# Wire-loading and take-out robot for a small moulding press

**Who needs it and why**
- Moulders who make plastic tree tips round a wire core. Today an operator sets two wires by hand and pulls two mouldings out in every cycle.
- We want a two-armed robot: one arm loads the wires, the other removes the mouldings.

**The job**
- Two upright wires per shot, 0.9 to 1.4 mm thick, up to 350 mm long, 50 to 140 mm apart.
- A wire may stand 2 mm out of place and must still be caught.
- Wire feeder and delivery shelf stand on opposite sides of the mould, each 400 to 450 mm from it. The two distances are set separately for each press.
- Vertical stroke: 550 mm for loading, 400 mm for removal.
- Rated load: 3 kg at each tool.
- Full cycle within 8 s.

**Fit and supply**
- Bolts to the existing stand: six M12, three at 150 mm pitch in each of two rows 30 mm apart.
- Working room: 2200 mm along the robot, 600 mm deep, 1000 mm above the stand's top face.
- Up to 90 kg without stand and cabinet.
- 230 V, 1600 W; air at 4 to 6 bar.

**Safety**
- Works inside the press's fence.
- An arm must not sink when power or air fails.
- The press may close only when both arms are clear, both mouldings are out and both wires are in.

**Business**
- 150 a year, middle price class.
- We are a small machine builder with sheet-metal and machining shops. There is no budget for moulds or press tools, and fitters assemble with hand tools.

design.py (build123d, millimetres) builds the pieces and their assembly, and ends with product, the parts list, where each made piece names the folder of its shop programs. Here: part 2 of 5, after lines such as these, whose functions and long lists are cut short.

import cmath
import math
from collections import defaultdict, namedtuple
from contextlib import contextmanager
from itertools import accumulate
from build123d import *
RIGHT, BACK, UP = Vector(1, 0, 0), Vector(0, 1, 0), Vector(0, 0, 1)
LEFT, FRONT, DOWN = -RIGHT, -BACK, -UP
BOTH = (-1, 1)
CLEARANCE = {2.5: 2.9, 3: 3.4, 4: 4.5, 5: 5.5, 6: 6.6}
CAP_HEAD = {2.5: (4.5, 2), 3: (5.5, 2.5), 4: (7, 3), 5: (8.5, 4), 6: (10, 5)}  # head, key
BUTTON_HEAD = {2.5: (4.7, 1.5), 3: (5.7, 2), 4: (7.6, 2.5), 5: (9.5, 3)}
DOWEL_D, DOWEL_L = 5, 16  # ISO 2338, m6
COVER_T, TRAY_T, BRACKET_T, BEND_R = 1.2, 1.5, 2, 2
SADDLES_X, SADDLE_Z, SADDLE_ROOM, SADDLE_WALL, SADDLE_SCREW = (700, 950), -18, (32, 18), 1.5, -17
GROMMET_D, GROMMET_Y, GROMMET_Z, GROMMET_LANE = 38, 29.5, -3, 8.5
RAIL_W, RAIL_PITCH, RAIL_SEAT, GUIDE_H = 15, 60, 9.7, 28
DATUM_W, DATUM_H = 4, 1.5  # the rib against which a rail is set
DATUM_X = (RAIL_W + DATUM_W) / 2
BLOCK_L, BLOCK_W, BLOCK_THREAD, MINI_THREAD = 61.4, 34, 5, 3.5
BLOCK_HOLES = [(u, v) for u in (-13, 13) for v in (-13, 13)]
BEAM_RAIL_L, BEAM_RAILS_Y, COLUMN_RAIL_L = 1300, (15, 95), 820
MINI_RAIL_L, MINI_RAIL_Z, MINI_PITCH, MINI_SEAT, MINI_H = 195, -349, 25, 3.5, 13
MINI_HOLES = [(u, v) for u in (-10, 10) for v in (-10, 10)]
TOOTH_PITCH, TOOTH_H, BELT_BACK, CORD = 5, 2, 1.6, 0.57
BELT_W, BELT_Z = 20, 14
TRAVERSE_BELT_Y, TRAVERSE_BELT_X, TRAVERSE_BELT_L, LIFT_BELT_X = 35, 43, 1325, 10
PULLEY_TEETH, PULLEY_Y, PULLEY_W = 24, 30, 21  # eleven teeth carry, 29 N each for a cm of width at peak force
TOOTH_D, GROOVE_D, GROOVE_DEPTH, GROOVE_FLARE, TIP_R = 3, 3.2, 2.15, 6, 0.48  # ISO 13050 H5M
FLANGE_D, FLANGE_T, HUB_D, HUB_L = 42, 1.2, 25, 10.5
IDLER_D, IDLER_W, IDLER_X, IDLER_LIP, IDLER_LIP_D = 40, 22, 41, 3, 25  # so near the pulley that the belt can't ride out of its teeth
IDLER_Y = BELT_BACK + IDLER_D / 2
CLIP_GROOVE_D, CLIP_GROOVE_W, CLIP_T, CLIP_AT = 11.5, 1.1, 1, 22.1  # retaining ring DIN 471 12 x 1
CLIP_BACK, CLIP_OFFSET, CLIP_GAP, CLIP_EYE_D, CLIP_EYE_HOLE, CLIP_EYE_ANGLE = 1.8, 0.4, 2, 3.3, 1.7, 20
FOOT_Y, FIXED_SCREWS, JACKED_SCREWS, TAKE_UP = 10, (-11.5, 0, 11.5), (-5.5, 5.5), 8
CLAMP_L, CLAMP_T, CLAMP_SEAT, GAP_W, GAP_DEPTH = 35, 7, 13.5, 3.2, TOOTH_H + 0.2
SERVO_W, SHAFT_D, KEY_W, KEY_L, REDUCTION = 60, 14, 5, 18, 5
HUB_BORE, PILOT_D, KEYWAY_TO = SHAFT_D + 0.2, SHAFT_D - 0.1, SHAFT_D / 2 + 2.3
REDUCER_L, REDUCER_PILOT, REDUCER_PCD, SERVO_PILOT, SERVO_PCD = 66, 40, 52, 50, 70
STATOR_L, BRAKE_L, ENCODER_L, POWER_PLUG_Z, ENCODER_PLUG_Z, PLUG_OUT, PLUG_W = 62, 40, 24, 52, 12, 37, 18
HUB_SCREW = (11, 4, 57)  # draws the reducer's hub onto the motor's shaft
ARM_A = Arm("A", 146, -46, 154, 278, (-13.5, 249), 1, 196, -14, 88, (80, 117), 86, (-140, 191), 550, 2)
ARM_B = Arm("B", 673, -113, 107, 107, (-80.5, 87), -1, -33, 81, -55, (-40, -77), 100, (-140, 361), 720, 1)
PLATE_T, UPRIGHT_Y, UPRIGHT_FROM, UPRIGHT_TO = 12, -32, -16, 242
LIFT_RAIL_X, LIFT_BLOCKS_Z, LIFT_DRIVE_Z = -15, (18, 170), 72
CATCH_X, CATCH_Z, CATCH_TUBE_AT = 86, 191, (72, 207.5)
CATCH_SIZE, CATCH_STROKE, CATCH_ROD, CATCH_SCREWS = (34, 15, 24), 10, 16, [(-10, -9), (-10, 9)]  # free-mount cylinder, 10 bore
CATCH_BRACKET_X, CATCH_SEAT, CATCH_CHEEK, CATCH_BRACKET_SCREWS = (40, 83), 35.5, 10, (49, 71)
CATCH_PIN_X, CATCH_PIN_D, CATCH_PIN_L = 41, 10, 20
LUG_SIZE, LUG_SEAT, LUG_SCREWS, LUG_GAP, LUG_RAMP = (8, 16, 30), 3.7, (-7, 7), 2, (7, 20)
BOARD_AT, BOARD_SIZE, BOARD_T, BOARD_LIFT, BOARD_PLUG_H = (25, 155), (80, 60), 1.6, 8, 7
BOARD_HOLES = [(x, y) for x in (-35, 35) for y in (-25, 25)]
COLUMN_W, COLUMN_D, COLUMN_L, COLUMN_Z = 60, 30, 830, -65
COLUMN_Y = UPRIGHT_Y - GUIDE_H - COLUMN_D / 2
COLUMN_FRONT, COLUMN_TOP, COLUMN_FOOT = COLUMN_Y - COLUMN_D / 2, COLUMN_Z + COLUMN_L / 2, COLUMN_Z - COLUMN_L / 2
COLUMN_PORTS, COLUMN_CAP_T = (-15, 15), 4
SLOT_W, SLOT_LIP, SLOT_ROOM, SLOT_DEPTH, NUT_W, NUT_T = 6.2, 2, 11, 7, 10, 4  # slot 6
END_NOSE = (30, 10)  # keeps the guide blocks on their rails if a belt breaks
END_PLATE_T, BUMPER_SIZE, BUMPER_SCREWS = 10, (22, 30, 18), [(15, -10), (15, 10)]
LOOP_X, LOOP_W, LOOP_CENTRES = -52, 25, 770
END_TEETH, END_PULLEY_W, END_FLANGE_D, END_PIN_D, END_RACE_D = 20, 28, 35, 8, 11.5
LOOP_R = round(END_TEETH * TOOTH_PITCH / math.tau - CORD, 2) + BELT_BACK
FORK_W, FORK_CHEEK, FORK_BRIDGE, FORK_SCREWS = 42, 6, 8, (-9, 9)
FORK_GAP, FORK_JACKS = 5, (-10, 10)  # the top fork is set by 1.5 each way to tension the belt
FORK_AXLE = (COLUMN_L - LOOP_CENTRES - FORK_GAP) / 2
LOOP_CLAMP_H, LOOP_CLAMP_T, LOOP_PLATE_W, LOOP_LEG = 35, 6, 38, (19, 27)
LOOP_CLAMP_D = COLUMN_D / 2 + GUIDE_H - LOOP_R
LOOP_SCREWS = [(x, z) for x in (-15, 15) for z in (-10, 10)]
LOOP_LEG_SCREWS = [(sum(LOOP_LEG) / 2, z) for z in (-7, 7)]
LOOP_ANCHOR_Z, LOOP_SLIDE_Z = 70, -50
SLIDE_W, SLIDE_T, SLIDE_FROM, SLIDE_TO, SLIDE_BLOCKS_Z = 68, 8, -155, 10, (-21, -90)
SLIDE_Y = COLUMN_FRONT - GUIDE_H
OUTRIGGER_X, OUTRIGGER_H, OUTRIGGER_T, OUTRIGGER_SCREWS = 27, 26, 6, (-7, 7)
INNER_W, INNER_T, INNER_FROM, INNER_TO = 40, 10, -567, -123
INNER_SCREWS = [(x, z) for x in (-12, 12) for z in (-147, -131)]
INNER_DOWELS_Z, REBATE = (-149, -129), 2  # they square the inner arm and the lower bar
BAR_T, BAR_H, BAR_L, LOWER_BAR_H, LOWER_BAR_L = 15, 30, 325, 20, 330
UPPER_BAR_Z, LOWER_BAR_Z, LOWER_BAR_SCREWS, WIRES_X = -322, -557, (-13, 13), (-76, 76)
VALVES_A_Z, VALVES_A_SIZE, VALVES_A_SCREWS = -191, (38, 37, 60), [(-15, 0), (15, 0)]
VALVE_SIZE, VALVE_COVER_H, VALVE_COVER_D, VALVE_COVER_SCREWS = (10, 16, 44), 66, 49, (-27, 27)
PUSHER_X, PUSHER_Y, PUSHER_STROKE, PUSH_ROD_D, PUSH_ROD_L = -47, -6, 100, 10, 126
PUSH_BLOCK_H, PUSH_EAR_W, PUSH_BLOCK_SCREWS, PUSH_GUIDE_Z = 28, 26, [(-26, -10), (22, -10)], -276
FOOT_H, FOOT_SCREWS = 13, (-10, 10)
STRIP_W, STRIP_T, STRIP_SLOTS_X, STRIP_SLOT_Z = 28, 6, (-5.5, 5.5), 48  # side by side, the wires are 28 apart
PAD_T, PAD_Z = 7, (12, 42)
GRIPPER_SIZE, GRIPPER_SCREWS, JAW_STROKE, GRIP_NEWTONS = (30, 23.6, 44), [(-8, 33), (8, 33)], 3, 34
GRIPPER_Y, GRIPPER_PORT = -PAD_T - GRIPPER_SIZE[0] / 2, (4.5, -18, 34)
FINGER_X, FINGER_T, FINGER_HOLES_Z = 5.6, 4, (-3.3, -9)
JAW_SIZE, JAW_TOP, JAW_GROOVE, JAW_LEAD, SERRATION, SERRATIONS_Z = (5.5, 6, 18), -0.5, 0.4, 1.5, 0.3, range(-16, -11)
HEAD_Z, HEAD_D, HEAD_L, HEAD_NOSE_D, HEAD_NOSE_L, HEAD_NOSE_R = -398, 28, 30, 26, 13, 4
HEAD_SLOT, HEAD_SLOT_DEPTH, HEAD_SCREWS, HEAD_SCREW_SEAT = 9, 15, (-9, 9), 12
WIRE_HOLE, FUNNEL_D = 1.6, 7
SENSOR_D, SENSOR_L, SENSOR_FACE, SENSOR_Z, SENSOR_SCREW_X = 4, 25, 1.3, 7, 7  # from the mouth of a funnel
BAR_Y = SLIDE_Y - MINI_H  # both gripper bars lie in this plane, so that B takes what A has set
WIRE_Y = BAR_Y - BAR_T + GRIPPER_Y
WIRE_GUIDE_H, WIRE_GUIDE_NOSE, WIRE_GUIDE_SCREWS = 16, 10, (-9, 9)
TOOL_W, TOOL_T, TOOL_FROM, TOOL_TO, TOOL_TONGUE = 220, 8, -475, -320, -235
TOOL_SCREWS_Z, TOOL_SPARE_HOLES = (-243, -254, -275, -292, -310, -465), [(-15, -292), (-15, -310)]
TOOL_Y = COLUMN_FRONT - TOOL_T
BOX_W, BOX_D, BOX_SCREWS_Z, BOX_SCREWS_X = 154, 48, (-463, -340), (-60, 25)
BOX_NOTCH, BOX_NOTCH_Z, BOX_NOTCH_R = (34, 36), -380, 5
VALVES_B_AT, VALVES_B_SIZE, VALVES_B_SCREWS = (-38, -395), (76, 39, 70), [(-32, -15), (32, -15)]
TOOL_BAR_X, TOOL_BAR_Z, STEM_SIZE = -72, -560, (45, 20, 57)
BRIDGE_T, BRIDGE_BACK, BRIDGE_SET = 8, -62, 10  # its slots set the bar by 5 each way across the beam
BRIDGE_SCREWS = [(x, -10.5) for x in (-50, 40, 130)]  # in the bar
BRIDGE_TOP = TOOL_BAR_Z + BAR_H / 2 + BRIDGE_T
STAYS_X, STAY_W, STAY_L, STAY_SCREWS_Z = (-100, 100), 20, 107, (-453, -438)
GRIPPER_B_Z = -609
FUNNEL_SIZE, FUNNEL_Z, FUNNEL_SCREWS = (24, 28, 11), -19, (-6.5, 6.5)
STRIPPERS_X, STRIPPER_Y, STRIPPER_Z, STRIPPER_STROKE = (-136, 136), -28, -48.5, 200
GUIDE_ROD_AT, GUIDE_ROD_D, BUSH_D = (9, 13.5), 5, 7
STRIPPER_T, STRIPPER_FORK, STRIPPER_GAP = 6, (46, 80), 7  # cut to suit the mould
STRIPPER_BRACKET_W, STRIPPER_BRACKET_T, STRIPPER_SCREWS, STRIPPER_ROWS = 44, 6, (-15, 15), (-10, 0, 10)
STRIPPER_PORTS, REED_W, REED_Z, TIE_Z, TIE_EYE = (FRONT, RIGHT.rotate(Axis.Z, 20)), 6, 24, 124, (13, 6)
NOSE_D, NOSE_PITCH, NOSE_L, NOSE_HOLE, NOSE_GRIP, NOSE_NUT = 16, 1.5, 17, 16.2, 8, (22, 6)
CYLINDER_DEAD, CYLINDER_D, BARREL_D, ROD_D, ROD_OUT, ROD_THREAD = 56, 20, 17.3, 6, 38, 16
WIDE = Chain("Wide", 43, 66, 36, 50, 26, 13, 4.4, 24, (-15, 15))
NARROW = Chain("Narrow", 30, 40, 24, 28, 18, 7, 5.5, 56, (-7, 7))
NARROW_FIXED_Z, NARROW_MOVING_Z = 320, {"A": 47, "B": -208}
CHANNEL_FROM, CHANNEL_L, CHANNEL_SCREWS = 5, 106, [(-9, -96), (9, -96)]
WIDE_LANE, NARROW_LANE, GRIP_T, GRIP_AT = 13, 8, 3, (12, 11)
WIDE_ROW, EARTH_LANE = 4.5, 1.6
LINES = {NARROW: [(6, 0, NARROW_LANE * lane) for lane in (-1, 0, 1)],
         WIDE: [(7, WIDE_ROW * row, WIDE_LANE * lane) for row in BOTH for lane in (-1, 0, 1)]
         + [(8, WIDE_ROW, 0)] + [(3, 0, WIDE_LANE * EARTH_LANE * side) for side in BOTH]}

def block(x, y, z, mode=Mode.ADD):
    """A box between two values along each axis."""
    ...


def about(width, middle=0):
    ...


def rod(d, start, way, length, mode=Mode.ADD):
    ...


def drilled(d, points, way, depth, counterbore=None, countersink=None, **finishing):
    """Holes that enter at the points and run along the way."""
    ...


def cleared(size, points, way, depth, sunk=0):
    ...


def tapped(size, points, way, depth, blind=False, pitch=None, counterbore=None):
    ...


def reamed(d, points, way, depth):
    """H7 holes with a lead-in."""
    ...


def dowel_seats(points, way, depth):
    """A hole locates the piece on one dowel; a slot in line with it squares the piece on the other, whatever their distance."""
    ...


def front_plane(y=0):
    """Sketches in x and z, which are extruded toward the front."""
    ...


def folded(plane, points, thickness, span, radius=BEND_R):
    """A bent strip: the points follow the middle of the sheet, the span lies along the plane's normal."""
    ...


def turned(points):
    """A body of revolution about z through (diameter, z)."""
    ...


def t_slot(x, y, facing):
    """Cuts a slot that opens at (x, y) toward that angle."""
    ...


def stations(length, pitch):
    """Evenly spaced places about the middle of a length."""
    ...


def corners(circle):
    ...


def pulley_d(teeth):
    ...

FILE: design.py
def make_catch_bracket():
    """Carries the catch cylinder; its cheek guides the pin, so that the piston rod bears no weight."""
    near, height, axis = CATCH_BRACKET_X[0], CATCH_SIZE[2], COLUMN_Y - UPRIGHT_Y
    with BuildPart() as bracket:
        block(CATCH_BRACKET_X, (-CATCH_SEAT, 0), about(height))
        block((near, near + CATCH_CHEEK), (axis - CATCH_PIN_D, 0), about(height))
        reamed(CATCH_PIN_D, [(near, axis, 0)], RIGHT, CATCH_CHEEK)
        tapped(3, [(CATCH_X + x, -CATCH_SEAT, z) for x, z in CATCH_SCREWS], BACK, 7, blind=True)
        tapped(5, [(x, 0, 0) for x in CATCH_BRACKET_SCREWS], FRONT, 11, blind=True)
    return bracket.part


def make_catch_pin():
    d = CATCH_PIN_D - 0.1
    with BuildPart() as pin:
        turned([(0, 0), (d - 1, 0), (d, 0.5), (d, CATCH_PIN_L - 0.5), (d - 1, CATCH_PIN_L), (0, CATCH_PIN_L)])
        tapped(4, [(0, 0, CATCH_PIN_L)], DOWN, 10, blind=True)
    return pin.part


def make_chain_bracket():
    """A channel round a narrow chain's end link; the origin lies behind the web, level with the pivot."""
    half, side = BRACKET_T / 2, (NARROW.w + BRACKET_T) / 2 + BEND_R
    with BuildPart() as bracket:
        folded(Plane.XY, [(-side, -NARROW.h), (-side, -half), (side, -half), (side, -NARROW.h)], BRACKET_T, (-CHANNEL_L, -CHANNEL_FROM))
        with BuildSketch(front_plane()):
            with Locations(*CHANNEL_SCREWS, *[(x, -NARROW.hole_at) for x in NARROW.holes]):
                Circle(CLEARANCE[4] / 2)
        extrude(amount=BRACKET_T, mode=Mode.SUBTRACT)
    return bracket.part


def make_terminal_board():
    with BuildPart() as board:
        with BuildSketch():
            Rectangle(*BOARD_SIZE)
            with Locations(*BOARD_HOLES):
                Circle(1.6, mode=Mode.SUBTRACT)
        extrude(amount=BOARD_T)
    return board.part


# ---------------------------------------------------------------- Columns

def column_section():
    with BuildSketch() as section:
        RectangleRounded(COLUMN_W, COLUMN_D, 1.5)
        with Locations(*[(x + DATUM_X, side * COLUMN_D / 2) for x, side in zip((0, LIFT_RAIL_X), BOTH)]):
            Rectangle(DATUM_W, 2 * DATUM_H)
        t_slot(LIFT_RAIL_X, COLUMN_D / 2, 90)
        t_slot(LIFT_BELT_X + FOOT_Y, COLUMN_D / 2, 90)
        t_slot(0, -COLUMN_D / 2, -90)
        t_slot(COLUMN_W / 2, 0, 0)
        t_slot(-COLUMN_W / 2, 0, 180)
        # Hollows and screw ports
        for x, y, w, h in ((0, 0, 18, 11), (2.5, 10, 19, 5), (1, 6, 16, 6), (-17.75, -10.25, 19.5, 4.5), (17.75, -10.25, 19.5, 4.5), (-25.25, 10.25, 4.5, 4.5)):
            with Locations((x, y)):
                RectangleRounded(w, h, 1, mode=Mode.SUBTRACT)
        with Locations(*[(x, 0) for x in COLUMN_PORTS]):
            Circle(2.5, mode=Mode.SUBTRACT)
    return section.sketch


def make_column():
    with BuildPart() as column:
        extrude(column_section(), COLUMN_L / 2, both=True)
        for end in BOTH:
            tapped(6, [(x, 0, end * COLUMN_L / 2) for x in COLUMN_PORTS], DOWN * end, 18)
    return column.part


def make_nut_strip():
    with BuildPart() as strip:
        block(about(COLUMN_RAIL_L), about(NUT_W), (-NUT_T, 0))
        tapped(4, [(x, 0, 0) for x in stations(COLUMN_RAIL_L, RAIL_PITCH)], DOWN, NUT_T)
    return strip.part


def make_catch_lug():
    """On the way up its ramp pushes the pin back, which then springs in underneath."""
    (out, width, height), (rise, run) = LUG_SIZE, LUG_RAMP
    with BuildPart() as lug:
        with BuildSketch(front_plane()):
            Polygon((0, -height / 2), (out, -height / 2), (out, height / 2), (out - rise, height / 2 + run), (0, height / 2 + run), align=None)
        extrude(amount=width / 2, both=True)
        cleared(4, [(out, 0, z) for z in LUG_SCREWS], LEFT, out, sunk=out - LUG_SEAT)
    return lug.part


def make_column_cap():
    """Closes column B; its ear takes the transport tie."""
    with BuildPart() as cap:
        with BuildSketch():
            RectangleRounded(COLUMN_W, COLUMN_D, 2)
            with Locations((COLUMN_W / 2, -8)):
                SlotOverall(44, 14)
            with Locations((0, COLUMN_D / 2)):
                RectangleRounded(END_NOSE[0], 2 * END_NOSE[1], 2)
            with Locations(*[(x, 0) for x in COLUMN_PORTS], (COLUMN_W / 2 + 14, -8)):
                Circle(CLEARANCE[6] / 2, mode=Mode.SUBTRACT)
        extrude(amount=COLUMN_CAP_T)
    return cap.part


def make_end_plate():
    left = LOOP_X - FORK_W / 2
    with BuildPart() as plate:
        with BuildSketch() as plan:
            with Locations((left, 0)):
                Rectangle(COLUMN_W / 2 - left, COLUMN_D, align=(Align.MIN, Align.CENTER))
            Rectangle(END_NOSE[0], COLUMN_D + 2 * END_NOSE[1])
            fillet(plan.vertices().sort_by_distance((0, 0, 0))[:4], 5.5)
        extrude(amount=END_PLATE_T)
        cleared(6, [(x, 0, END_PLATE_T) for x in COLUMN_PORTS], DOWN, END_PLATE_T, sunk=6.5)
        cleared(5, [(LOOP_X + x, 0, END_PLATE_T) for x in FORK_SCREWS], DOWN, END_PLATE_T, sunk=5.5)
        tapped(4, [(LOOP_X, y, END_PLATE_T) for y in FORK_JACKS], DOWN, END_PLATE_T)
        tapped(3, [(x, y, END_PLATE_T) for x, y in BUMPER_SCREWS], DOWN, END_PLATE_T)
    return plate.part


def make_pulley_fork():
    with BuildPart() as fork:
        with BuildSketch(Plane.YZ):
            Rectangle(COLUMN_D, FORK_AXLE, align=(Align.CENTER, Align.MIN))
            with Locations((0, FORK_AXLE)):
                Circle(COLUMN_D / 2)
        extrude(amount=FORK_W / 2, both=True)
        block(about(FORK_W - 2 * FORK_CHEEK), about(COLUMN_D), (FORK_BRIDGE, FORK_AXLE + COLUMN_D), Mode.SUBTRACT)
        reamed(END_PIN_D, [(-FORK_W / 2, 0, FORK_AXLE)], RIGHT, FORK_W)
        tapped(5, [(x, 0, 0) for x in FORK_SCREWS], UP, FORK_BRIDGE)
        tapped(3, [((FORK_CHEEK - FORK_W) / 2, -COLUMN_D / 2, FORK_AXLE)], BACK, COLUMN_D / 2 - 3)
    return fork.part


def make_loop_clamp():
    """Ties one strand of the doubling belt to the upright, or the other to the slide."""
    with BuildPart() as clamp:
        block((-LOOP_PLATE_W / 2, LOOP_LEG[1]), (0, LOOP_CLAMP_T), about(LOOP_CLAMP_H))
        block(LOOP_LEG, (0, LOOP_CLAMP_D), about(LOOP_CLAMP_H))
        cleared(4, [(x, 0, z) for x, z in LOOP_SCREWS], BACK, LOOP_CLAMP_T)
        tapped(4, [(x, LOOP_CLAMP_D, z) for x, z in LOOP_LEG_SCREWS], FRONT, 10, blind=True)
    return clamp.part


def make_loop_plate():
    with BuildPart() as plate:
        block(about(LOOP_PLATE_W), (-CLAMP_T, 0), about(LOOP_CLAMP_H))
        for z in stations(LOOP_CLAMP_H, TOOTH_PITCH):
            block(about(LOOP_PLATE_W), (-GAP_DEPTH, 0), about(GAP_W, z), Mode.SUBTRACT)
        tapped(4, [(x, 0, z) for x, z in LOOP_SCREWS], FRONT, CLAMP_T, counterbore=(TOOTH_PITCH, GAP_DEPTH))
    return plate.part


def make_slide_plate():
    outrigger_z = NARROW_MOVING_Z["A"] + CHANNEL_SCREWS[0][1]
    with BuildPart() as plate:
        with BuildSketch(front_plane()):
            with Locations((0, (SLIDE_FROM + SLIDE_TO) / 2)):
                RectangleRounded(SLIDE_W, SLIDE_TO - SLIDE_FROM, 3)
        extrude(amount=SLIDE_T)
        held = [(a, z + b) for z in SLIDE_BLOCKS_Z for a, b in BLOCK_HOLES]
        held += [(LOOP_X + x, LOOP_SLIDE_Z + z) for x, z in LOOP_LEG_SCREWS]
        held += [(OUTRIGGER_X, outrigger_z + z) for z in OUTRIGGER_SCREWS]
        cleared(4, [(x, -SLIDE_T, z) for x, z in held], BACK, SLIDE_T, sunk=4.2)
        cleared(5, [(x, -SLIDE_T, z) for x, z in INNER_SCREWS], BACK, SLIDE_T, sunk=5)
        dowel_seats([(0, -SLIDE_T, z) for z in INNER_DOWELS_Z], BACK, SLIDE_T)
    return plate.part


def make_chain_outrigger():
    face = TOOL_Y - SLIDE_Y
    with BuildPart() as outrigger:
        block((OUTRIGGER_X - 7, ARM_A.chain_x + 17), (face, face + OUTRIGGER_T), about(OUTRIGGER_H))
        block(about(14, OUTRIGGER_X), (0, face), about(OUTRIGGER_H))
        tapped(4, [(OUTRIGGER_X, 0, z) for z in OUTRIGGER_SCREWS], BACK, 10, blind=True)
        tapped(4, [(ARM_A.chain_x + x, face, 0) for x, _ in CHANNEL_SCREWS], BACK, OUTRIGGER_T)
    return outrigger.part


def make_inner_arm():
    foot_z = LOWER_BAR_Z + (LOWER_BAR_H + FOOT_H) / 2
    with BuildPart() as arm:
        block(about(INNER_W), (0, INNER_T), (INNER_FROM, INNER_TO))
        block(about(INNER_W), (0, REBATE), about(LOWER_BAR_H, LOWER_BAR_Z), Mode.SUBTRACT)
        tapped(5, [(x, 0, z) for x, z in INNER_SCREWS], BACK, INNER_T)
        reamed(DOWEL_D, [(0, 0, z) for z in INNER_DOWELS_Z], BACK, INNER_T)
        tapped(4, [(x, 0, foot_z) for x in FOOT_SCREWS], BACK, INNER_T)
        tapped(4, [(x, REBATE, LOWER_BAR_Z) for x in LOWER_BAR_SCREWS], BACK, INNER_T - REBATE)
        tapped(3, [(0, 0, MINI_RAIL_Z + z) for z in stations(MINI_RAIL_L, MINI_PITCH)], BACK, INNER_T)
        tapped(3, [(x, 0, VALVES_A_Z + z) for x, z in VALVES_A_SCREWS], BACK, INNER_T)
        for side in BOTH:
            tapped(3, [(side * INNER_W / 2, INNER_T / 2, VALVES_A_Z + z) for z in VALVE_COVER_SCREWS], LEFT * side, 7, blind=True)
    return arm.part


# ---------------------------------------------------------------- Tools

def bar_section(height):
    """A slotted crossbar in y and z, with its back on y = 0."""
    with BuildSketch(Plane.YZ) as section:
        RectangleRounded(BAR_T, height, 1, align=(Align.MAX, Align.CENTER))
        t_slot(-BAR_T, 0, 180)
        if height == BAR_H:
            with Locations((-4.5, -10), (-4.5, 10)):
                Circle(2.1, mode=Mode.SUBTRACT)
    return section.sketch


def make_upper_bar():
    with BuildPart() as bar:
        extrude(bar_section(BAR_H), BAR_L / 2, both=True)
        cleared(3, [(x, -BAR_T, z) for x, z in MINI_HOLES], BACK, BAR_T, sunk=6)
        tapped(4, [(x, y, BAR_H / 2) for x, y in PUSH_BLOCK_SCREWS], DOWN, (BAR_H - SLOT_ROOM) / 2)
    return bar.part


def make_lower_bar():
    with BuildPart() as bar:
        extrude(bar_section(LOWER_BAR_H), LOWER_BAR_L / 2, both=True)
        cleared(4, [(x, -BAR_T, 0) for x in LOWER_BAR_SCREWS], BACK, BAR_T, sunk=SLOT_DEPTH + 4)  # the heads lie under the slot
    return bar.part


def make_tool_bar():
    with BuildPart() as bar:
        extrude(bar_section(BAR_H), BAR_L / 2, both=True)
        cleared(3, [(x, -BAR_T, z) for x, z in MINI_HOLES], BACK, BAR_T)  # spare holes
        tapped(5, [(x, y, BAR_H / 2) for x, y in BRIDGE_SCREWS], DOWN, (BAR_H - SLOT_ROOM) / 2)  # the screws end above the slot
    return bar.part


def make_bridge_plate():
    """Reaches forward from stem and stays, and holds the tool bar over the line of the wires."""
    screws = [(TOOL_BAR_X + x, BAR_Y + y, 0) for x, y in BRIDGE_SCREWS]
    left, right, front, side = screws[0][0] - 10, screws[-1][0] + 10, BAR_Y - BAR_T, TOOL_W / 2
    with BuildPart() as plate:
        with BuildSketch() as plan:
            Polygon((left, front), (right, front), (side, COLUMN_FRONT), (side, BRIDGE_BACK), (-side, BRIDGE_BACK), (left, BAR_Y), align=None)
            fillet(plan.vertices(), 4)
            for size, places in ((6, COLUMN_PORTS), (5, STAYS_X)):
                with Locations(*[(x, COLUMN_Y) for x in places]):
                    SlotCenterToCenter(BRIDGE_SET, CLEARANCE[size], rotation=90, mode=Mode.SUBTRACT)
        extrude(amount=-BRIDGE_T)
        cleared(5, screws, DOWN, BRIDGE_T)
    return plate.part


def make_valve_cover():
    side, face = (INNER_W + COVER_T) / 2, INNER_T - VALVE_COVER_D + COVER_T / 2
    with BuildPart() as cover:
        folded(Plane.XY, [(-side, INNER_T), (-side, face), (side, face), (side, INNER_T)], COVER_T, about(VALVE_COVER_H))
        for z in VALVE_COVER_SCREWS:
            rod(CLEARANCE[3], (-INNER_W, INNER_T / 2, z), RIGHT, 2 * INNER_W, Mode.SUBTRACT)
    return cover.part


def make_pusher_block():
    """Stands on the upper bar; its ear carries the pusher cylinder by the nose."""
    axis = (PUSHER_X, PUSHER_Y + MINI_H)
    (left, right), back = about(PUSH_EAR_W, PUSHER_X), axis[1] + PUSH_EAR_W / 2
    screw_z = PUSH_GUIDE_Z + MINI_HOLES[0][1] - UPPER_BAR_Z - BAR_H / 2
    with BuildPart() as holder:
        with BuildSketch() as plan:
            Polygon((left, -BAR_T), (28, -BAR_T), (28, 0), (right, 0), (right, back), (left, back), align=None)
            fillet(plan.vertices().sort_by_distance((right, 0, 0))[0], 5.5)
        extrude(amount=PUSH_BLOCK_H)
        block((left, right + 2), (-BAR_T, back), (0, PUSH_BLOCK_H - NOSE_GRIP), Mode.SUBTRACT)
        drilled(NOSE_HOLE, [(*axis, PUSH_BLOCK_H)], DOWN, NOSE_GRIP)
        cleared(4, [(x, y, PUSH_BLOCK_H) for x, y in PUSH_BLOCK_SCREWS], DOWN, PUSH_BLOCK_H, sunk=6)
        cleared(3, [(x, -BAR_T, screw_z) for x, z in MINI_HOLES if z < 0], BACK, BAR_T, sunk=6)
    return holder.part


def make_push_rod():
    """Lengthens the pusher's piston rod down to the foot block; the cross hole takes a tommy bar."""
    with BuildPart() as link:
        rod(PUSH_ROD_D, (0, 0, 0), UP, PUSH_ROD_L)
        tapped(ROD_D, [(0, 0, PUSH_ROD_L)], DOWN, 12, blind=True)
        tapped(5, [(0, 0, 0)], UP, 10, blind=True)
        drilled(3, [(-PUSH_ROD_D / 2, 0, PUSH_ROD_L - 25)], RIGHT, PUSH_ROD_D)
    return link.part


def make_foot_block():
    """Takes the end of the push rod."""
    with BuildPart() as foot:
        block((PUSHER_X - 10, INNER_W / 2), (-BAR_T, 0), (0, FOOT_H))
        cleared(4, [(x, -BAR_T, FOOT_H / 2) for x in FOOT_SCREWS], BACK, BAR_T, sunk=4.5)
        cleared(5, [(PUSHER_X, PUSHER_Y, 0)], UP, FOOT_H, sunk=5.5)
    return foot.part


def gripper_strip(bar_z, low):
    """A slotted strip that hangs a gripper from a crossbar; z = 0 at the root of the fingers."""
    with BuildSketch(front_plane()) as strip:
        with Locations((0, low)):
            Rectangle(STRIP_W, bar_z + 9 - low, align=(Align.CENTER, Align.MIN))
        with Locations(*[(x, (STRIP_SLOT_Z + bar_z + 2) / 2) for x in STRIP_SLOTS_X]):
            SlotCenterToCenter(bar_z + 2 - STRIP_SLOT_Z, CLEARANCE[4], rotation=90, mode=Mode.SUBTRACT)
    extrude(strip.sketch, STRIP_T)
    block(about(STRIP_W), (-PAD_T, 0), PAD_Z)
    cleared(4, [(x, 0, z) for x, z in GRIPPER_SCREWS], FRONT, PAD_T, sunk=4.2)


def make_head_bracket():
    """Its forked foot carries the head; the gripper slides in from the front."""
    with BuildPart() as bracket:
        gripper_strip(UPPER_BAR_Z - HEAD_Z - STRIP_T, -STRIP_T)
        for side in BOTH:
            block((side * HEAD_SLOT / 2, side * STRIP_W / 2), (GRIPPER_Y - HEAD_D / 2, 0), (-STRIP_T, 0))
        tapped(2.5, [(x, GRIPPER_Y, -STRIP_T) for x in HEAD_SCREWS], UP, STRIP_T)
    return bracket.part


def make_gripper_plate():
    with BuildPart() as plate:
        gripper_strip(TOOL_BAR_Z - GRIPPER_B_Z, FUNNEL_Z)
        tapped(3, [(x, -STRIP_T / 2, FUNNEL_Z) for x in FUNNEL_SCREWS], UP, 9, blind=True)
    return plate.part


def sensor_seat(mouth, back):
    """A sensor looks at the wire from behind, through a thin wall; a set screw holds it."""
    drilled(SENSOR_D + 0.1, [(back, 0, mouth + SENSOR_Z)], LEFT, back - SENSOR_FACE, flat=True)
    tapped(3, [(SENSOR_SCREW_X, 0, mouth)], UP, SENSOR_Z - 1, blind=True)


def make_wire_funnel():
    """Leads a moulding's wire into the vees of the jaws from 2.8 aside."""
    (width, depth, height), back = FUNNEL_SIZE, -GRIPPER_Y
    with BuildPart() as funnel:
        block((back - depth, back), about(width), (-height, 0))
        drilled(WIRE_HOLE, [(0, 0, -height)], UP, height, countersink=FUNNEL_D)
        cleared(3, [(back - STRIP_T / 2, y, -height) for y in FUNNEL_SCREWS], UP, height)
        sensor_seat(-height, back)
    return funnel.part


def make_wire_head():
    """Shields the jaws, and funnels a wire in between them."""
    with BuildPart() as head:
        rod(HEAD_D, (0, 0, 0), DOWN, HEAD_L - HEAD_NOSE_L)
        rod(HEAD_NOSE_D, (0, 0, 0), DOWN, HEAD_L)
        fillet(head.edges().sort_by(Axis.Z)[0], HEAD_NOSE_R)
        block(about(2 * HEAD_D), about(HEAD_SLOT), (-HEAD_SLOT_DEPTH, 0), Mode.SUBTRACT)
        drilled(WIRE_HOLE, [(0, 0, -HEAD_L)], UP, HEAD_L - HEAD_SLOT_DEPTH, countersink=FUNNEL_D)
        cleared(2.5, [(0, y, -HEAD_L) for y in HEAD_SCREWS], UP, HEAD_L, sunk=HEAD_L - HEAD_SCREW_SEAT)
        sensor_seat(-HEAD_L, HEAD_D / 2)
    return head.part


def make_wire_guide():
    """Its lower funnel takes the wire from the feeder; the upper one finds a short wire again on the push."""
    wire = WIRE_Y - SLIDE_Y - REBATE + BAR_T
    with BuildPart() as guide:
        block(about(STRIP_W), (-STRIP_T, 0), about(WIRE_GUIDE_H))
        block(about(WIRE_GUIDE_NOSE), (wire - WIRE_GUIDE_NOSE / 2, 0), about(WIRE_GUIDE_H))
        cleared(4, [(x, 0, 0) for x in WIRE_GUIDE_SCREWS], FRONT, STRIP_T)
        for end in BOTH:
            drilled(WIRE_HOLE, [(0, wire, end * WIRE_GUIDE_H / 2)], DOWN * end, WIRE_GUIDE_H / 2 + 0.5, countersink=FUNNEL_D)
    return guide.part


def make_jaw():
    """Its back lies on the finger. The vee centres wire of 0.9 to 1.4, and the serrations across it bite."""
    thick, width, length = JAW_SIZE
    with BuildPart() as jaw:
        with BuildSketch(Plane.XY.offset(JAW_TOP)):
            Rectangle(thick, width, align=(Align.MAX, Align.CENTER))
            with Locations((-thick, 0)):
                RegularPolygon(JAW_GROOVE, 4, mode=Mode.SUBTRACT)
        extrude(amount=-length)
        with BuildSketch(front_plane()):
            with Locations(*[(-thick, z) for z in SERRATIONS_Z]):
                RegularPolygon(SERRATION, 4)
            with Locations((-thick, JAW_TOP - length)):
                RegularPolygon(JAW_LEAD, 4)
        extrude(amount=width, both=True, mode=Mode.SUBTRACT)
        tapped(2.5, [(-thick, 0, z) for z in FINGER_HOLES_Z], RIGHT, thick)
    return jaw.part


def make_tool_plate():
    side, tongue, shoulder = TOOL_W / 2, COLUMN_W / 2, NARROW_MOVING_Z["B"] + CHANNEL_SCREWS[0][1] + 12
    with BuildPart() as plate:
        with BuildSketch(front_plane()) as outline:
            Polygon((-side, TOOL_FROM), (side, TOOL_FROM), (side, max(STAY_SCREWS_Z) + 14), (BOX_W - side, max(STAY_SCREWS_Z) + 50),
                    (BOX_W - side, TOOL_TO), (tongue, TOOL_TO), (tongue, TOOL_TONGUE), (-tongue, TOOL_TONGUE), (-tongue, shoulder),
                    (ARM_B.chain_x - 20, shoulder), (ARM_B.chain_x - 20, TOOL_TO), (-side, TOOL_TO), align=None)
            fillet(outline.vertices(), 5.5)
        extrude(amount=TOOL_T)
        block(about(DATUM_W + 0.2, DATUM_X), (-DATUM_H - 0.3, 0), (TOOL_FROM, TOOL_TONGUE), Mode.SUBTRACT)  # for the column's rib
        cleared(4, [(0, -TOOL_T, z) for z in TOOL_SCREWS_Z], BACK, TOOL_T, sunk=4.2)
        cleared(6, [(x, -TOOL_T, z) for x, z in TOOL_SPARE_HOLES], BACK, TOOL_T)
        cleared(5, [(x, -TOOL_T, z) for x in STAYS_X for z in STAY_SCREWS_Z], BACK, TOOL_T, sunk=5)
        held = [(ARM_B.chain_x + x, NARROW_MOVING_Z["B"] + z) for x, z in CHANNEL_SCREWS]
        held += [(VALVES_B_AT[0] + x, VALVES_B_AT[1] + z) for x, z in VALVES_B_SCREWS]
        tapped(4, [(x, -TOOL_T, z) for x, z in held], BACK, TOOL_T)
        tapped(3, [(-side, -TOOL_T / 2, z) for z in BOX_SCREWS_Z], RIGHT, 7, blind=True)
        tapped(3, [(x, -TOOL_T / 2, TOOL_FROM) for x in BOX_SCREWS_X], UP, 7, blind=True)
    return plate.part


def make_stem():
    width, depth, height = STEM_SIZE
    with BuildPart() as stem:
        block(about(width), about(depth), (-height, 0))
        cleared(6, [(x, 0, 0) for x in COLUMN_PORTS], DOWN, height)
    return stem.part


def make_stay():
    with BuildPart() as stay:
        block(about(STAY_W), (0, STAY_W), (0, STAY_L))
        tapped(5, [(0, 0, z - BRIDGE_TOP) for z in STAY_SCREWS_Z], BACK, 11, blind=True)
        tapped(5, [(0, COLUMN_D / 2, 0)], UP, 12, blind=True)
    return stay.part


def make_stripper_bracket():
    """Three rows of holes set its height; the inner one of its two seats takes the guide rod's bush."""
    foot = STRIPPER_Z - NOSE_GRIP
    with BuildPart() as bracket:
        block(about(STRIPPER_BRACKET_W), (-STRIPPER_BRACKET_T, 0), (foot, BAR_H / 2))
        block(about(STRIPPER_BRACKET_W - 12), (STRIPPER_Y - 13, 0), (foot, STRIPPER_Z))
        cleared(4, [(x, 0, z) for x in STRIPPER_SCREWS for z in STRIPPER_ROWS], FRONT, STRIPPER_BRACKET_T)
        drilled(NOSE_HOLE, [(0, STRIPPER_Y, foot)], UP, NOSE_GRIP)
        reamed(BUSH_D, [(side * GUIDE_ROD_AT[0], STRIPPER_Y + GUIDE_ROD_AT[1], foot) for side in BOTH], UP, NOSE_GRIP)
    return bracket.part

def make_stripper_finger():
    """Reaches in under the jaws, with its fork round the wire."""
    (root, tip), wire, back = STRIPPER_FORK, GRIPPER_Y - STRIPPER_Y, GUIDE_ROD_AT[1] + 6.5
    with BuildPart() as finger:
        with BuildSketch():
            Polygon((-8, -8), (14, -8), (tip, wire - 8), (tip, wire + 8), (14, back), (2, back), (-8, 8), align=None)
            with Locations((tip, wire)):
                SlotCenterToCenter(2 * (tip - root), STRIPPER_GAP, mode=Mode.SUBTRACT)
        extrude(amount=STRIPPER_T / 2, both=True)
        tapped(ROD_D, [(0, 0, STRIPPER_T / 2)], DOWN, STRIPPER_T)
        tapped(GUIDE_ROD_D, [(*GUIDE_ROD_AT, STRIPPER_T / 2)], DOWN, STRIPPER_T)
    return finger.part


def make_valve_box():
    half, relief = COVER_T / 2, COVER_T + BEND_R + 1
    left, right, low, top, face = -TOOL_W / 2 - half, BOX_W - TOOL_W / 2 - half, TOOL_FROM - half, TOOL_TO - half, half - BOX_D
    with BuildPart() as box:
        folded(Plane.XY, [(left, TOOL_T), (left, face), (right, face), (right, 0)], COVER_T, (low + relief, top - relief))
        folded(Plane.YZ, [(TOOL_T, low), (face, low), (face, top), (0, top)], COVER_T, (left + relief, right - relief))
        for x, z, edge in ((left, low, TOOL_T), (right, top, 0)):
            block(about(COVER_T, x), (face + relief, edge), (low + 1, top - 1))
            block((left + 1, right - 1), (face + relief, edge), about(COVER_T, z))
        with BuildSketch(Plane.YZ.offset(left), Plane.YZ.offset(right)):
            with Locations((0, BOX_NOTCH_Z)):
                RectangleRounded(2 * BOX_NOTCH[0], BOX_NOTCH[1], BOX_NOTCH_R)  # open behind: the box comes off past its hoses
        extrude(amount=half, both=True, mode=Mode.SUBTRACT)
        with BuildSketch(Plane.YZ.offset(left)):
            with Locations((-24, TOOL_FROM + 36)):
                RectangleRounded(18, 12, 1)  # exhaust
            with Locations(*[(TOOL_T / 2, z) for z in BOX_SCREWS_Z]):
                Circle(CLEARANCE[3] / 2)
        extrude(amount=half, both=True, mode=Mode.SUBTRACT)
        block(about(32, ARM_B.chain_x), (-24, 0), about(COVER_T, top), Mode.SUBTRACT)
        block(about(DATUM_W + 2, DATUM_X), (TOOL_T - DATUM_H - 1, TOOL_T), about(COVER_T, low), Mode.SUBTRACT)
        for x in BOX_SCREWS_X:
            rod(CLEARANCE[3], (x, TOOL_T / 2, TOOL_FROM), DOWN, COVER_T, Mode.SUBTRACT)
    return box.part


# ---------------------------------------------------------------- Standard parts

def hexagon(across, z, height, mode=Mode.ADD):
    with BuildSketch(Plane.XY.offset(z)) as section:
        RegularPolygon(across / 2, 6, major_radius=False)
    extrude(section.sketch, height, mode=mode)


def make_cap_screw(d, length):
    head, key = CAP_HEAD[d]
    with BuildPart() as screw:
        turned([(0, -length), (0.76 * d, -length), (d, 0.12 * d - length), (d, 0), (head, 0), (head, d), (0, d)])
        hexagon(key, d, -0.55 * d, Mode.SUBTRACT)
    return screw.part


def make_button_screw(d, length):
    head, key = BUTTON_HEAD[d]
    with BuildPart() as screw:
        turned([(0, -length), (d, -length), (d, 0), (head, 0), (0.9 * head, 0.25 * d), (0.5 * head, 0.55 * d), (0, 0.55 * d)])
        hexagon(key, 0.55 * d, -0.35 * d, Mode.SUBTRACT)
    return screw.part


def make_countersunk_screw(d, length):
    with BuildPart() as screw:
        turned([(0, -length), (d, -length), (d, -0.62 * d), (2.24 * d, 0), (0, 0)])
        hexagon(0.6 * d, 0, -0.4 * d, Mode.SUBTRACT)
    return screw.part


def make_set_screw(d, length):
    with BuildPart() as screw:
        turned([(0, -length), (0.76 * d, -length), (d, 0.12 * d - length), (d, 0), (0, 0)])
        hexagon(d / 2, 0, -d / 2, Mode.SUBTRACT)
    return screw.part


def make_nut(d, across, height):
    with BuildPart() as nut:
        hexagon(across, 0, height)
        Hole(d / 2)
    return nut.part


def make_ring(bore, outside, width):
    with BuildPart() as ring:
        turned([(bore, 0), (outside, 0), (outside, width), (bore, width)])
    return ring.part


def make_inner_ring(bearing):
    bore, race, _, width = bearing
    with BuildPart() as ring:
        turned([(bore, 0.3), (bore + 0.6, 0), (race, 0), (race, width), (bore + 0.6, width), (bore, width - 0.3)])
    return ring.part


def make_outer_ring(bearing):
    _, race, outside, width = bearing
    with BuildPart() as ring:
        turned([(race + 0.1, 0), (outside - 0.6, 0), (outside, 0.3), (outside, width - 0.3), (outside - 0.6, width), (race + 0.1, width)])
    return ring.part


def make_dowel(d, length):
    with BuildPart() as dowel:
        rod(d, (0, 0, 0), UP, length)
        chamfer(dowel.edges().filter_by(GeomType.CIRCLE), 0.4)
    return dowel.part


def make_clip():
    """Spread by its eyes, it goes on along the axle, inside the idler's bore."""
    eyes = PolarLocations((CLIP_GROOVE_D + CLIP_EYE_D) / 2, 2, -CLIP_EYE_ANGLE, 2 * CLIP_EYE_ANGLE, endpoint=True).locations
    with BuildPart() as clip:
        with BuildSketch():
            with Locations((-CLIP_OFFSET, 0)):
                Circle(CLIP_GROOVE_D / 2 + CLIP_BACK - CLIP_OFFSET)
            Circle(CLIP_GROOVE_D / 2, mode=Mode.SUBTRACT)
            with Locations(*eyes):
                Circle(CLIP_EYE_D / 2)
                Circle(CLIP_EYE_HOLE / 2, mode=Mode.SUBTRACT)
            Rectangle(CLIP_GROOVE_D, CLIP_GAP, align=(Align.MIN, Align.CENTER), mode=Mode.SUBTRACT)
        extrude(amount=CLIP_T)
    return clip.part


def make_key():
    with BuildPart() as key:
        block(about(KEY_W, SHAFT_D / 2 - 0.5), about(KEY_W), about(KEY_L))
    return key.part


def make_slot_nut(d):
    with BuildPart() as nut:
        block(about(NUT_W), about(NUT_W), (-SLOT_LIP - NUT_T, -SLOT_LIP))
        block(about(NUT_W), about(SLOT_W - 0.3), (-SLOT_LIP, -1))
        Hole(d / 2)
    return nut.part


def make_standoff():
    with BuildPart() as standoff:
        hexagon(5.5, 0, BOARD_LIFT)
        rod(3, (0, 0, 0), DOWN, 6)
        rod(3, (0, 0, BOARD_LIFT), DOWN, 6, Mode.SUBTRACT)
    return standoff.part


def make_buffer(d, height, stud, length):
    with BuildPart() as buffer:
        turned([(0, -length), (stud, -length), (stud, 0), (d, 0), (d, height - 1), (d - 2, height), (0, height)])
    return buffer.part


def make_top_bumper():
    """Guards the column's top in the crate; nothing strikes it at work."""
    with BuildPart() as bumper:
        block(about(BUMPER_SIZE[0]), about(BUMPER_SIZE[1]), (0, BUMPER_SIZE[2]))
        fillet(bumper.edges().filter_by(Axis.Z), 2)
        cleared(3, [(0, y, BUMPER_SIZE[2]) for _, y in BUMPER_SCREWS], DOWN, BUMPER_SIZE[2], sunk=BUMPER_SIZE[2] - 6)
    return bumper.part


def make_cable_saddle():
    depth, height = SADDLE_ROOM
    with BuildPart() as saddle:
        with BuildSketch(Plane.YZ):
            with Locations((SADDLE_WALL + depth / 2, 0)):
                RectangleRounded(depth + 2 * SADDLE_WALL, height + 2 * SADDLE_WALL, 4 + SADDLE_WALL)
                RectangleRounded(depth, height, 4, mode=Mode.SUBTRACT)
            Rectangle(SADDLE_WALL, 6 - SADDLE_SCREW, align=(Align.MIN, Align.MAX))
        extrude(amount=6, both=True)
        rod(CLEARANCE[4], (0, 0, SADDLE_SCREW), BACK, SADDLE_WALL, Mode.SUBTRACT)
    return saddle.part


def make_edge_trim():
    with BuildPart() as trim:
        for inside, thick, mode in ((-1, COVER_T + 2, Mode.ADD), (0, COVER_T, Mode.SUBTRACT)):
            with BuildSketch(Plane.YZ):
                for grown, how in ((3, Mode.ADD), (inside, Mode.SUBTRACT)):
                    RectangleRounded(2 * (BOX_NOTCH[0] + grown), BOX_NOTCH[1] + 2 * grown, BOX_NOTCH_R + grown, mode=how)
            extrude(amount=thick / 2, both=True, mode=mode)
        split(bisect_by=front_plane(-1))
    return trim.part


def make_grommet(hole, bore, wall):
    with BuildPart() as grommet:
        turned([(bore, -1.5), (hole, -1.5), (hole + 1.4, 0), (hole, 0), (hole, wall),
                (hole + 3, wall), (hole + 3, wall + 1.5), (bore, wall + 1.5)])
    return grommet.part


def make_cable_entry():
    with BuildPart() as entry:
        add(make_grommet(GROMMET_D, 0, TRAY_T))
        for lane in (-1, 0, 1):
            with Locations(*[(GROMMET_LANE * lane, WIDE_ROW * row) for row in BOTH]):
                Hole(3.5 if lane else 4)
        with Locations((GROMMET_LANE * EARTH_LANE, 0)):
            Hole(1.5)
    return entry.part


# ---------------------------------------------------------------- Guides, motors and belts

def rail_section(width, height, play=0):
    with BuildSketch(Plane.YZ) as section:
        Rectangle(width + 2 * play, height + play, align=(Align.CENTER, Align.MIN))
        with Locations(*[(side * (width / 2 + play), 0.66 * height) for side in BOTH]):
            RegularPolygon(0.16 * height, 4, mode=Mode.SUBTRACT)
    return section.sketch


def make_rail(length):
    with BuildPart() as rail:
        extrude(rail_section(RAIL_W, RAIL_W), length / 2, both=True)
        with Locations(*[(x, 0, RAIL_W) for x in stations(length, RAIL_PITCH)]):
            CounterBoreHole(2.25, 3.75, RAIL_W - RAIL_SEAT)
    return rail.part


def make_guide_block():
    with BuildPart() as runner:
        block(about(40), about(BLOCK_W), (4.3, GUIDE_H))
        block(about(BLOCK_L - 4), about(BLOCK_W - 1), (4.6, GUIDE_H - 0.8))  # ball returns
        block(about(BLOCK_L), about(BLOCK_W - 2.5), (4.6, GUIDE_H - 2))  # wipers
        extrude(rail_section(RAIL_W, RAIL_W, 0.04), BLOCK_L, both=True, mode=Mode.SUBTRACT)
        with Locations(*[(x, y, GUIDE_H) for x, y in BLOCK_HOLES]):
            Hole(2, BLOCK_THREAD)
    return runner.part


def make_mini_rail():
    with BuildPart() as rail:
        extrude(rail_section(12, 8), MINI_RAIL_L / 2, both=True)
        with Locations(*[(x, 0, 8) for x in stations(MINI_RAIL_L, MINI_PITCH)]):
            CounterBoreHole(1.75, 3, 8 - MINI_SEAT)
    return rail.part


def make_mini_block():
    with BuildPart() as runner:
        block(about(32), about(27), (3, MINI_H))
        block(about(45.4), about(26), (3.2, MINI_H - 0.5))
        extrude(rail_section(12, 8, 0.04), 30, both=True, mode=Mode.SUBTRACT)
        with Locations(*[(x, y, MINI_H) for x, y in MINI_HOLES]):
            Hole(1.5, MINI_THREAD)
    return runner.part


def make_reducer_case():
    with BuildPart() as case:
        rod(REDUCER_PILOT - 0.02, (0, 0, 0), DOWN, 3)
        rod(SERVO_W, (0, 0, 0), UP, 47)
        with BuildSketch(Plane.XY.offset(47)):
            RectangleRounded(SERVO_W, SERVO_W, 4)
        extrude(amount=REDUCER_L - 47)
        for d, low, high in ((17.1, -3, 10), (44, 10, REDUCER_L), (SERVO_PILOT, REDUCER_L - 4, REDUCER_L)):
            rod(d, (0, 0, low), UP, high - low, Mode.SUBTRACT)
        with Locations(*corners(REDUCER_PCD), *[(x, y, REDUCER_L) for x, y in corners(SERVO_PCD)]):
            Hole(2.5, 11)
        rod(8, HUB_SCREW, BACK, SERVO_W / 2, Mode.SUBTRACT)
    return case.part


def make_reducer_output():
    """Planet carrier and keyed shaft."""
    with BuildPart() as output:
        turned([(0, -35), (SHAFT_D - 1, -35), (SHAFT_D - 0.02, -34.5), (SHAFT_D - 0.02, -5), (17, -5), (17, 10.1), (43, 10.1), (43, 30), (0, 30)])
        block((SHAFT_D / 2 - 3, SHAFT_D), about(KEY_W), about(KEY_L, -24.5), Mode.SUBTRACT)
        rod(5, (0, 0, -35), UP, 14, Mode.SUBTRACT)
        rod(9.1, (0, 0, 30), DOWN, 14, Mode.SUBTRACT)
    return output.part


def make_reducer_input():
    """Sun wheel and slit clamping hub."""
    with BuildPart() as sun:
        turned([(0, 16.1), (9, 16.1), (9, 32), (30, 32), (30, 46), (43.9, 46), (43.9, 52), (30, 52), (30, 61), (SHAFT_D, 61), (SHAFT_D, 35), (0, 35)])
        block((0, 15), about(1), (52, 61), Mode.SUBTRACT)
        rod(7.4, HUB_SCREW, BACK, 12, Mode.SUBTRACT)
        rod(CLEARANCE[4], HUB_SCREW, FRONT, HUB_SCREW[1], Mode.SUBTRACT)
        rod(4, HUB_SCREW, FRONT, 20, Mode.SUBTRACT)
    return sun.part


def servo_body(low, high):
    with BuildSketch(Plane.XY.offset(low)) as section:
        Rectangle(SERVO_W, SERVO_W)
        with GridLocations(SERVO_W, SERVO_W, 2, 2):
            RectangleRounded(21, 21, 5, mode=Mode.SUBTRACT)
    extrude(section.sketch, high - low)


def servo_plug(z):
    block(about(PLUG_W), (SERVO_W / 2, 2 * PLUG_OUT - SERVO_W / 2), about(PLUG_W, z))


def make_servo_stator():
    with BuildPart() as stator:
        with BuildSketch():
            RectangleRounded(SERVO_W, SERVO_W, 4)
            with Locations(*corners(SERVO_PCD)):
                Circle(CLEARANCE[5] / 2, mode=Mode.SUBTRACT)
        extrude(amount=7)
        rod(SERVO_PILOT - 0.02, (0, 0, 0), DOWN, 3)
        servo_body(7, STATOR_L)
        servo_plug(POWER_PLUG_Z)
        rod(SHAFT_D + 0.1, (0, 0, -3), UP, STATOR_L + 3, Mode.SUBTRACT)
        rod(31, (0, 0, 10), UP, 42, Mode.SUBTRACT)
    return stator.part


def make_servo_rotor():
    with BuildPart() as rotor:
        turned([(0, -30), (SHAFT_D - 1, -30), (SHAFT_D, -29.5), (SHAFT_D, 10.2), (30, 10.2), (30, 51.8), (SHAFT_D, 51.8), (SHAFT_D, STATOR_L - 0.5), (0, STATOR_L - 0.5)])
    return rotor.part


def make_servo_brake():
    with BuildPart() as brake:
        servo_body(0, BRAKE_L)
    return brake.part


def make_servo_encoder():
    with BuildPart() as encoder:
        servo_body(0, ENCODER_L)
        servo_plug(ENCODER_PLUG_Z)
    return encoder.part


def pulley_section(teeth):
    """Round-bottomed grooves with flared flanks, between rounded tips."""
    rim = pulley_d(teeth) / 2
    centre = Vector(rim - GROOVE_DEPTH + GROOVE_D / 2, 0)
    flank = [centre + Vector(along, GROOVE_D / 2).rotate(Axis.Z, GROOVE_FLARE) for along in (0, GROOVE_DEPTH)]
    with BuildSketch() as groove:
        with BuildLine():
            Polyline(*flank, *[(p.X, -p.Y) for p in reversed(flank)])
            ThreePointArc(flank[0], (rim - GROOVE_DEPTH, 0), (flank[0].X, -flank[0].Y))
        make_face()
    with BuildSketch() as section:
        Circle(rim)
        with PolarLocations(0, teeth):
            add(groove.sketch, mode=Mode.SUBTRACT)
        fillet([v for v in section.vertices() if math.hypot(v.X, v.Y) > rim - 0.01], TIP_R)
    return section.sketch


def make_drive_pulley():
    with BuildPart() as pulley:
        extrude(pulley_section(PULLEY_TEETH), PULLEY_W, dir=UP)
        for z in (-FLANGE_T, PULLEY_W):
            rod(FLANGE_D, (0, 0, z), UP, FLANGE_T)
        rod(HUB_D, (0, 0, PULLEY_W), UP, HUB_L)
        rod(HUB_D, (0, 0, 0), DOWN, FLANGE_T, Mode.SUBTRACT)
        reamed(SHAFT_D, [(0, 0, PULLEY_W + HUB_L)], DOWN, PULLEY_W + HUB_L)
        block((0, KEYWAY_TO), about(KEY_W), (0, PULLEY_W + HUB_L), Mode.SUBTRACT)  # keyway, DIN 6885
    return pulley.part


def make_end_pulley():
    with BuildPart() as pulley:
        extrude(pulley_section(END_TEETH), END_PULLEY_W / 2 - FLANGE_T, both=True)
        for side in BOTH:
            rod(END_FLANGE_D, (0, 0, side * END_PULLEY_W / 2), DOWN * side, FLANGE_T)
        Hole(END_RACE_D / 2 + 0.05)
    return pulley.part


def teeth_along(middles, land, way):
    """The outline of belt teeth that stand on y = land and point that way, with straight flanks."""
    return [(x + a, land + way * h) for x in middles for a, h in ((-TOOTH_D / 2, 0), (-0.6, TOOTH_H), (0.6, TOOTH_H), (TOOTH_D / 2, 0))]


def make_open_belt(centres):
    length = centres + CLAMP_L
    with BuildPart() as belt:
        with BuildSketch():
            Polygon((-length / 2, 0), *teeth_along(stations(length, TOOTH_PITCH), 0, -1), (length / 2, 0),
                    (length / 2, BELT_BACK), (-length / 2, BELT_BACK), align=None)
        extrude(amount=BELT_W / 2, both=True)
    return belt.part


def belt_crossing():
    """The angle at which the belt leaves a drive pulley, and its free length from there to the idler."""
    between, radii = complex(IDLER_X, IDLER_Y - PULLEY_Y), (pulley_d(PULLEY_TEETH) + IDLER_D) / 2 + BELT_BACK
    return cmath.phase(between) + math.acos(radii / abs(between)), math.sqrt(abs(between) ** 2 - radii ** 2)


def belt_length(centres, drives):
    """The length to cut, in whole teeth: the run, and what the loop round each drive adds to it."""
    leave, free = belt_crossing()
    loop = (math.pi - 2 * leave) * ((pulley_d(PULLEY_TEETH) + IDLER_D) / 2 + BELT_BACK) + 2 * free - 2 * IDLER_X
    return TOOTH_PITCH * round((centres + CLAMP_L + drives * loop) / TOOTH_PITCH)


def make_belt_wrap():
    """The stretch of belt that the two idlers lift round a drive pulley."""
    land, idler = pulley_d(PULLEY_TEETH) / 2, IDLER_D / 2
    pulley_at, idler_at = Vector(0, PULLEY_Y), Vector(IDLER_X, IDLER_Y)
    leave, _ = belt_crossing()
    out = Vector(math.cos(leave), math.sin(leave))
    with BuildPart() as wrap:
        with BuildSketch():
            with BuildLine():
                for on_pulley, on_idler in ((land, idler + BELT_BACK), (land + BELT_BACK, idler)):
                    RadiusArc(pulley_at + BACK * on_pulley, pulley_at + out * on_pulley, on_pulley)
                    Line(pulley_at + out * on_pulley, idler_at - out * on_idler)
                    RadiusArc(idler_at - out * on_idler, idler_at + FRONT * on_idler, -on_idler)
                Line(pulley_at + BACK * land, pulley_at + BACK * (land + BELT_BACK))
                Line((IDLER_X, 0), (IDLER_X, BELT_BACK))
            make_face()
            mirror(about=Plane.YZ)
            Rectangle(4 * IDLER_X, 2 * BELT_BACK + 0.4, mode=Mode.SUBTRACT)
            for k in range(1 - PULLEY_TEETH // 4, PULLEY_TEETH // 4):
                with Locations(Location((0, PULLEY_Y), k * 360 / PULLEY_TEETH)):
                    with Locations((0, land - TOOTH_H + TOOTH_D / 2)):
                        Circle(TOOTH_D / 2)
        extrude(amount=BELT_W / 2, both=True)
    return wrap.part


def make_doubling_belt():
    land = LOOP_R - BELT_BACK
    strand = teeth_along(stations(LOOP_CENTRES, TOOTH_PITCH), -land, 1)
    for angle in range(180 // END_TEETH, 180, 360 // END_TEETH):
        strand += [tuple(Vector(x, y).rotate(Axis.Z, angle) + RIGHT * LOOP_CENTRES / 2)[:2] for x, y in teeth_along([0], -land, 1)]
    with BuildPart() as belt:
        with BuildSketch():
            SlotCenterToCenter(LOOP_CENTRES, 2 * LOOP_R)
            Polygon(*strand, *[(-x, -y) for x, y in strand], align=None, mode=Mode.SUBTRACT)
        extrude(amount=LOOP_W / 2, both=True)
    return belt.part


# ---------------------------------------------------------------- Drag chains: x along a link, y toward the inside of the bend

def chain_cheeks(chain, eye, far, outer, hollow):
    """One layer of both side plates, from its eye to the far end, which is hollowed for the next link's eye."""
    high, middle = chain.h / 2, (chain.w + chain.inner_w) / 4
    low, top = (middle + 0.15, chain.w / 2) if outer else (chain.inner_w / 2, middle - 0.15)
    way = math.copysign(1, far - eye)
    with BuildSketch(Plane.XY.offset(low), Plane.XY.offset(-top)) as plates:
        with Locations(((eye + far) / 2, 0)):
            Rectangle(abs(far - eye), chain.h)
        with Locations((eye, 0)):
            Circle(high)
            Circle(chain.pin / 2 + 0.1 * outer, mode=Mode.SUBTRACT)
        if hollow:
            with Locations((far, 0)):
                Circle(high + 0.3, mode=Mode.SUBTRACT)
                Rectangle(1.6 * high, high, align=(Align.CENTER, Align.MIN), mode=Mode.SUBTRACT)
    extrude(plates.sketch, top - low, dir=UP)
    for side in BOTH:
        block((eye + way * (high + 0.5), far - way * (high + 0.5) * hollow), about(chain.h), (side * chain.inner_w / 2, side * chain.w / 2))
        if chain is NARROW and not outer:
            rod(chain.pin, (eye, 0, side * low), UP * side, chain.w / 2 - low)


def make_chain_link(chain):
    with BuildPart() as link:
        chain_cheeks(chain, 0, chain.pitch, outer=False, hollow=True)
        chain_cheeks(chain, chain.pitch, 0, outer=True, hollow=True)
        block((0.6, chain.pitch - 0.6), (-chain.h / 2, -chain.inner_h / 2), about(chain.inner_w - 0.6))
        for side in BOTH:
            block(about(chain.pitch - chain.h - 1, chain.pitch / 2), (side * chain.inner_h / 2, side * chain.h / 2), about(chain.inner_w))
        block(about(chain.pitch * 0.4, chain.pitch / 2), (chain.inner_h / 2, chain.h / 2), about(chain.inner_w - 0.6))
    return link.part


def make_chain_end(chain, fixed):
    way, floor = (-1 if fixed else 1), (-1 if fixed and chain is WIDE else 1)
    with BuildPart() as end:
        chain_cheeks(chain, 0, way * (chain.hole_at + 8), outer=fixed, hollow=False)
        block((way * (chain.h / 2 + 0.5), way * (chain.hole_at + 8)), (floor * chain.h / 2, floor * (chain.h / 2 - 3)), about(chain.inner_w))
        block((way * (chain.hole_at + 4.5), way * (chain.hole_at + 8)), about(chain.h), about(chain.inner_w))  # strain relief
        for d, y, z in LINES[chain]:
            rod(d, (way * chain.hole_at, y, z), RIGHT * way, 8, Mode.SUBTRACT)
        for z in chain.holes:
            rod(CLEARANCE[4], (way * chain.hole_at, 0, z), BACK * floor, chain.h, Mode.SUBTRACT)
    return end.part


def make_cord_grip():
    """Shares a chain bracket's screws, and grips the lines where they leave the cover."""
    with BuildPart() as grip:
        block(about(NARROW.inner_w), (-GRIP_T, 0), (-6, GRIP_AT[1]))
        block(about(NARROW.inner_w), (-GRIP_AT[0] - 5, 0), about(8, GRIP_AT[1]))
        for x, _ in CHANNEL_SCREWS:
            rod(CLEARANCE[4], (x, 0, 0), FRONT, GRIP_T, Mode.SUBTRACT)
        with Locations(*[(NARROW_LANE * lane, -GRIP_AT[0]) for lane in (-1, 0, 1)]):
            Hole(3)
    return grip.part


def make_chain_pin():
    with BuildPart() as pin:
        rod(WIDE.pin, (0, 0, WIDE.inner_w / 2), UP, (WIDE.w - WIDE.inner_w) / 2 + 0.3)
    return pin.part


# ---------------------------------------------------------------- Air and electric units

def make_pen_cylinder(stroke):
    """The nose points down from z = 0; both ports, with their throttles, look along x."""
    length = stroke + CYLINDER_DEAD
    with BuildPart() as cylinder:
        half = [(0, -NOSE_L), (NOSE_D, -NOSE_L), (NOSE_D, 0), (CYLINDER_D, 0), (CYLINDER_D, 18), (BARREL_D, 19)]
        turned(half + [(d, length - z) for d, z in reversed(half)])
        for z in (9, length - 9):
            rod(9, (0, 0, z), RIGHT, CYLINDER_D)
        rod(6, (-NOSE_D, 0, length + 8), RIGHT, 2 * NOSE_D, Mode.SUBTRACT)
        rod(ROD_D + 0.1, (0, 0, -NOSE_L), UP, 40, Mode.SUBTRACT)
        rod(16, (0, 0, 20), UP, stroke + 16, Mode.SUBTRACT)
    return cylinder.part


def make_piston_rod(stroke, out):
    with BuildPart() as piston:
        rod(ROD_D, (0, 0, -ROD_OUT - out), UP, ROD_OUT + stroke + 20)
        rod(15.9, (0, 0, stroke - out + 20), UP, 16)
    return piston.part


def make_guide_rod(length):
    with BuildPart() as shaft:
        rod(GUIDE_ROD_D, (0, 0, 0), UP, length)
        chamfer(shaft.edges().filter_by(GeomType.CIRCLE), 0.4)
        for side in BOTH:
            block((side * 2, side * GUIDE_ROD_D), about(GUIDE_ROD_D), (length - 8, length), Mode.SUBTRACT)  # spanner flats
    return shaft.part


def make_reed_switch():
    with BuildPart() as switch:
        block(about(REED_W), (0, BARREL_D / 2 + REED_W), about(24))
        Hole(BARREL_D / 2)
    return switch.part


def make_switch_tie():
    with BuildPart() as tie:
        with BuildSketch():
            for wall, mode in ((1, Mode.ADD), (0, Mode.SUBTRACT)):
                Circle(BARREL_D / 2 + wall, mode=mode)
                Rectangle(REED_W + 2 * wall, BARREL_D / 2 + REED_W + wall, align=(Align.CENTER, Align.MIN), mode=mode)
        extrude(amount=1.8, both=True)
    return tie.part


def make_hose_tie():
    with BuildPart() as tie:
        with BuildSketch():
            for wall, mode in ((1, Mode.ADD), (0, Mode.SUBTRACT)):
                Circle(BARREL_D / 2 + wall, mode=mode)
                with Locations(TIE_EYE):
                    Circle(7 + wall, mode=mode)
        extrude(amount=1.8, both=True)
    return tie.part
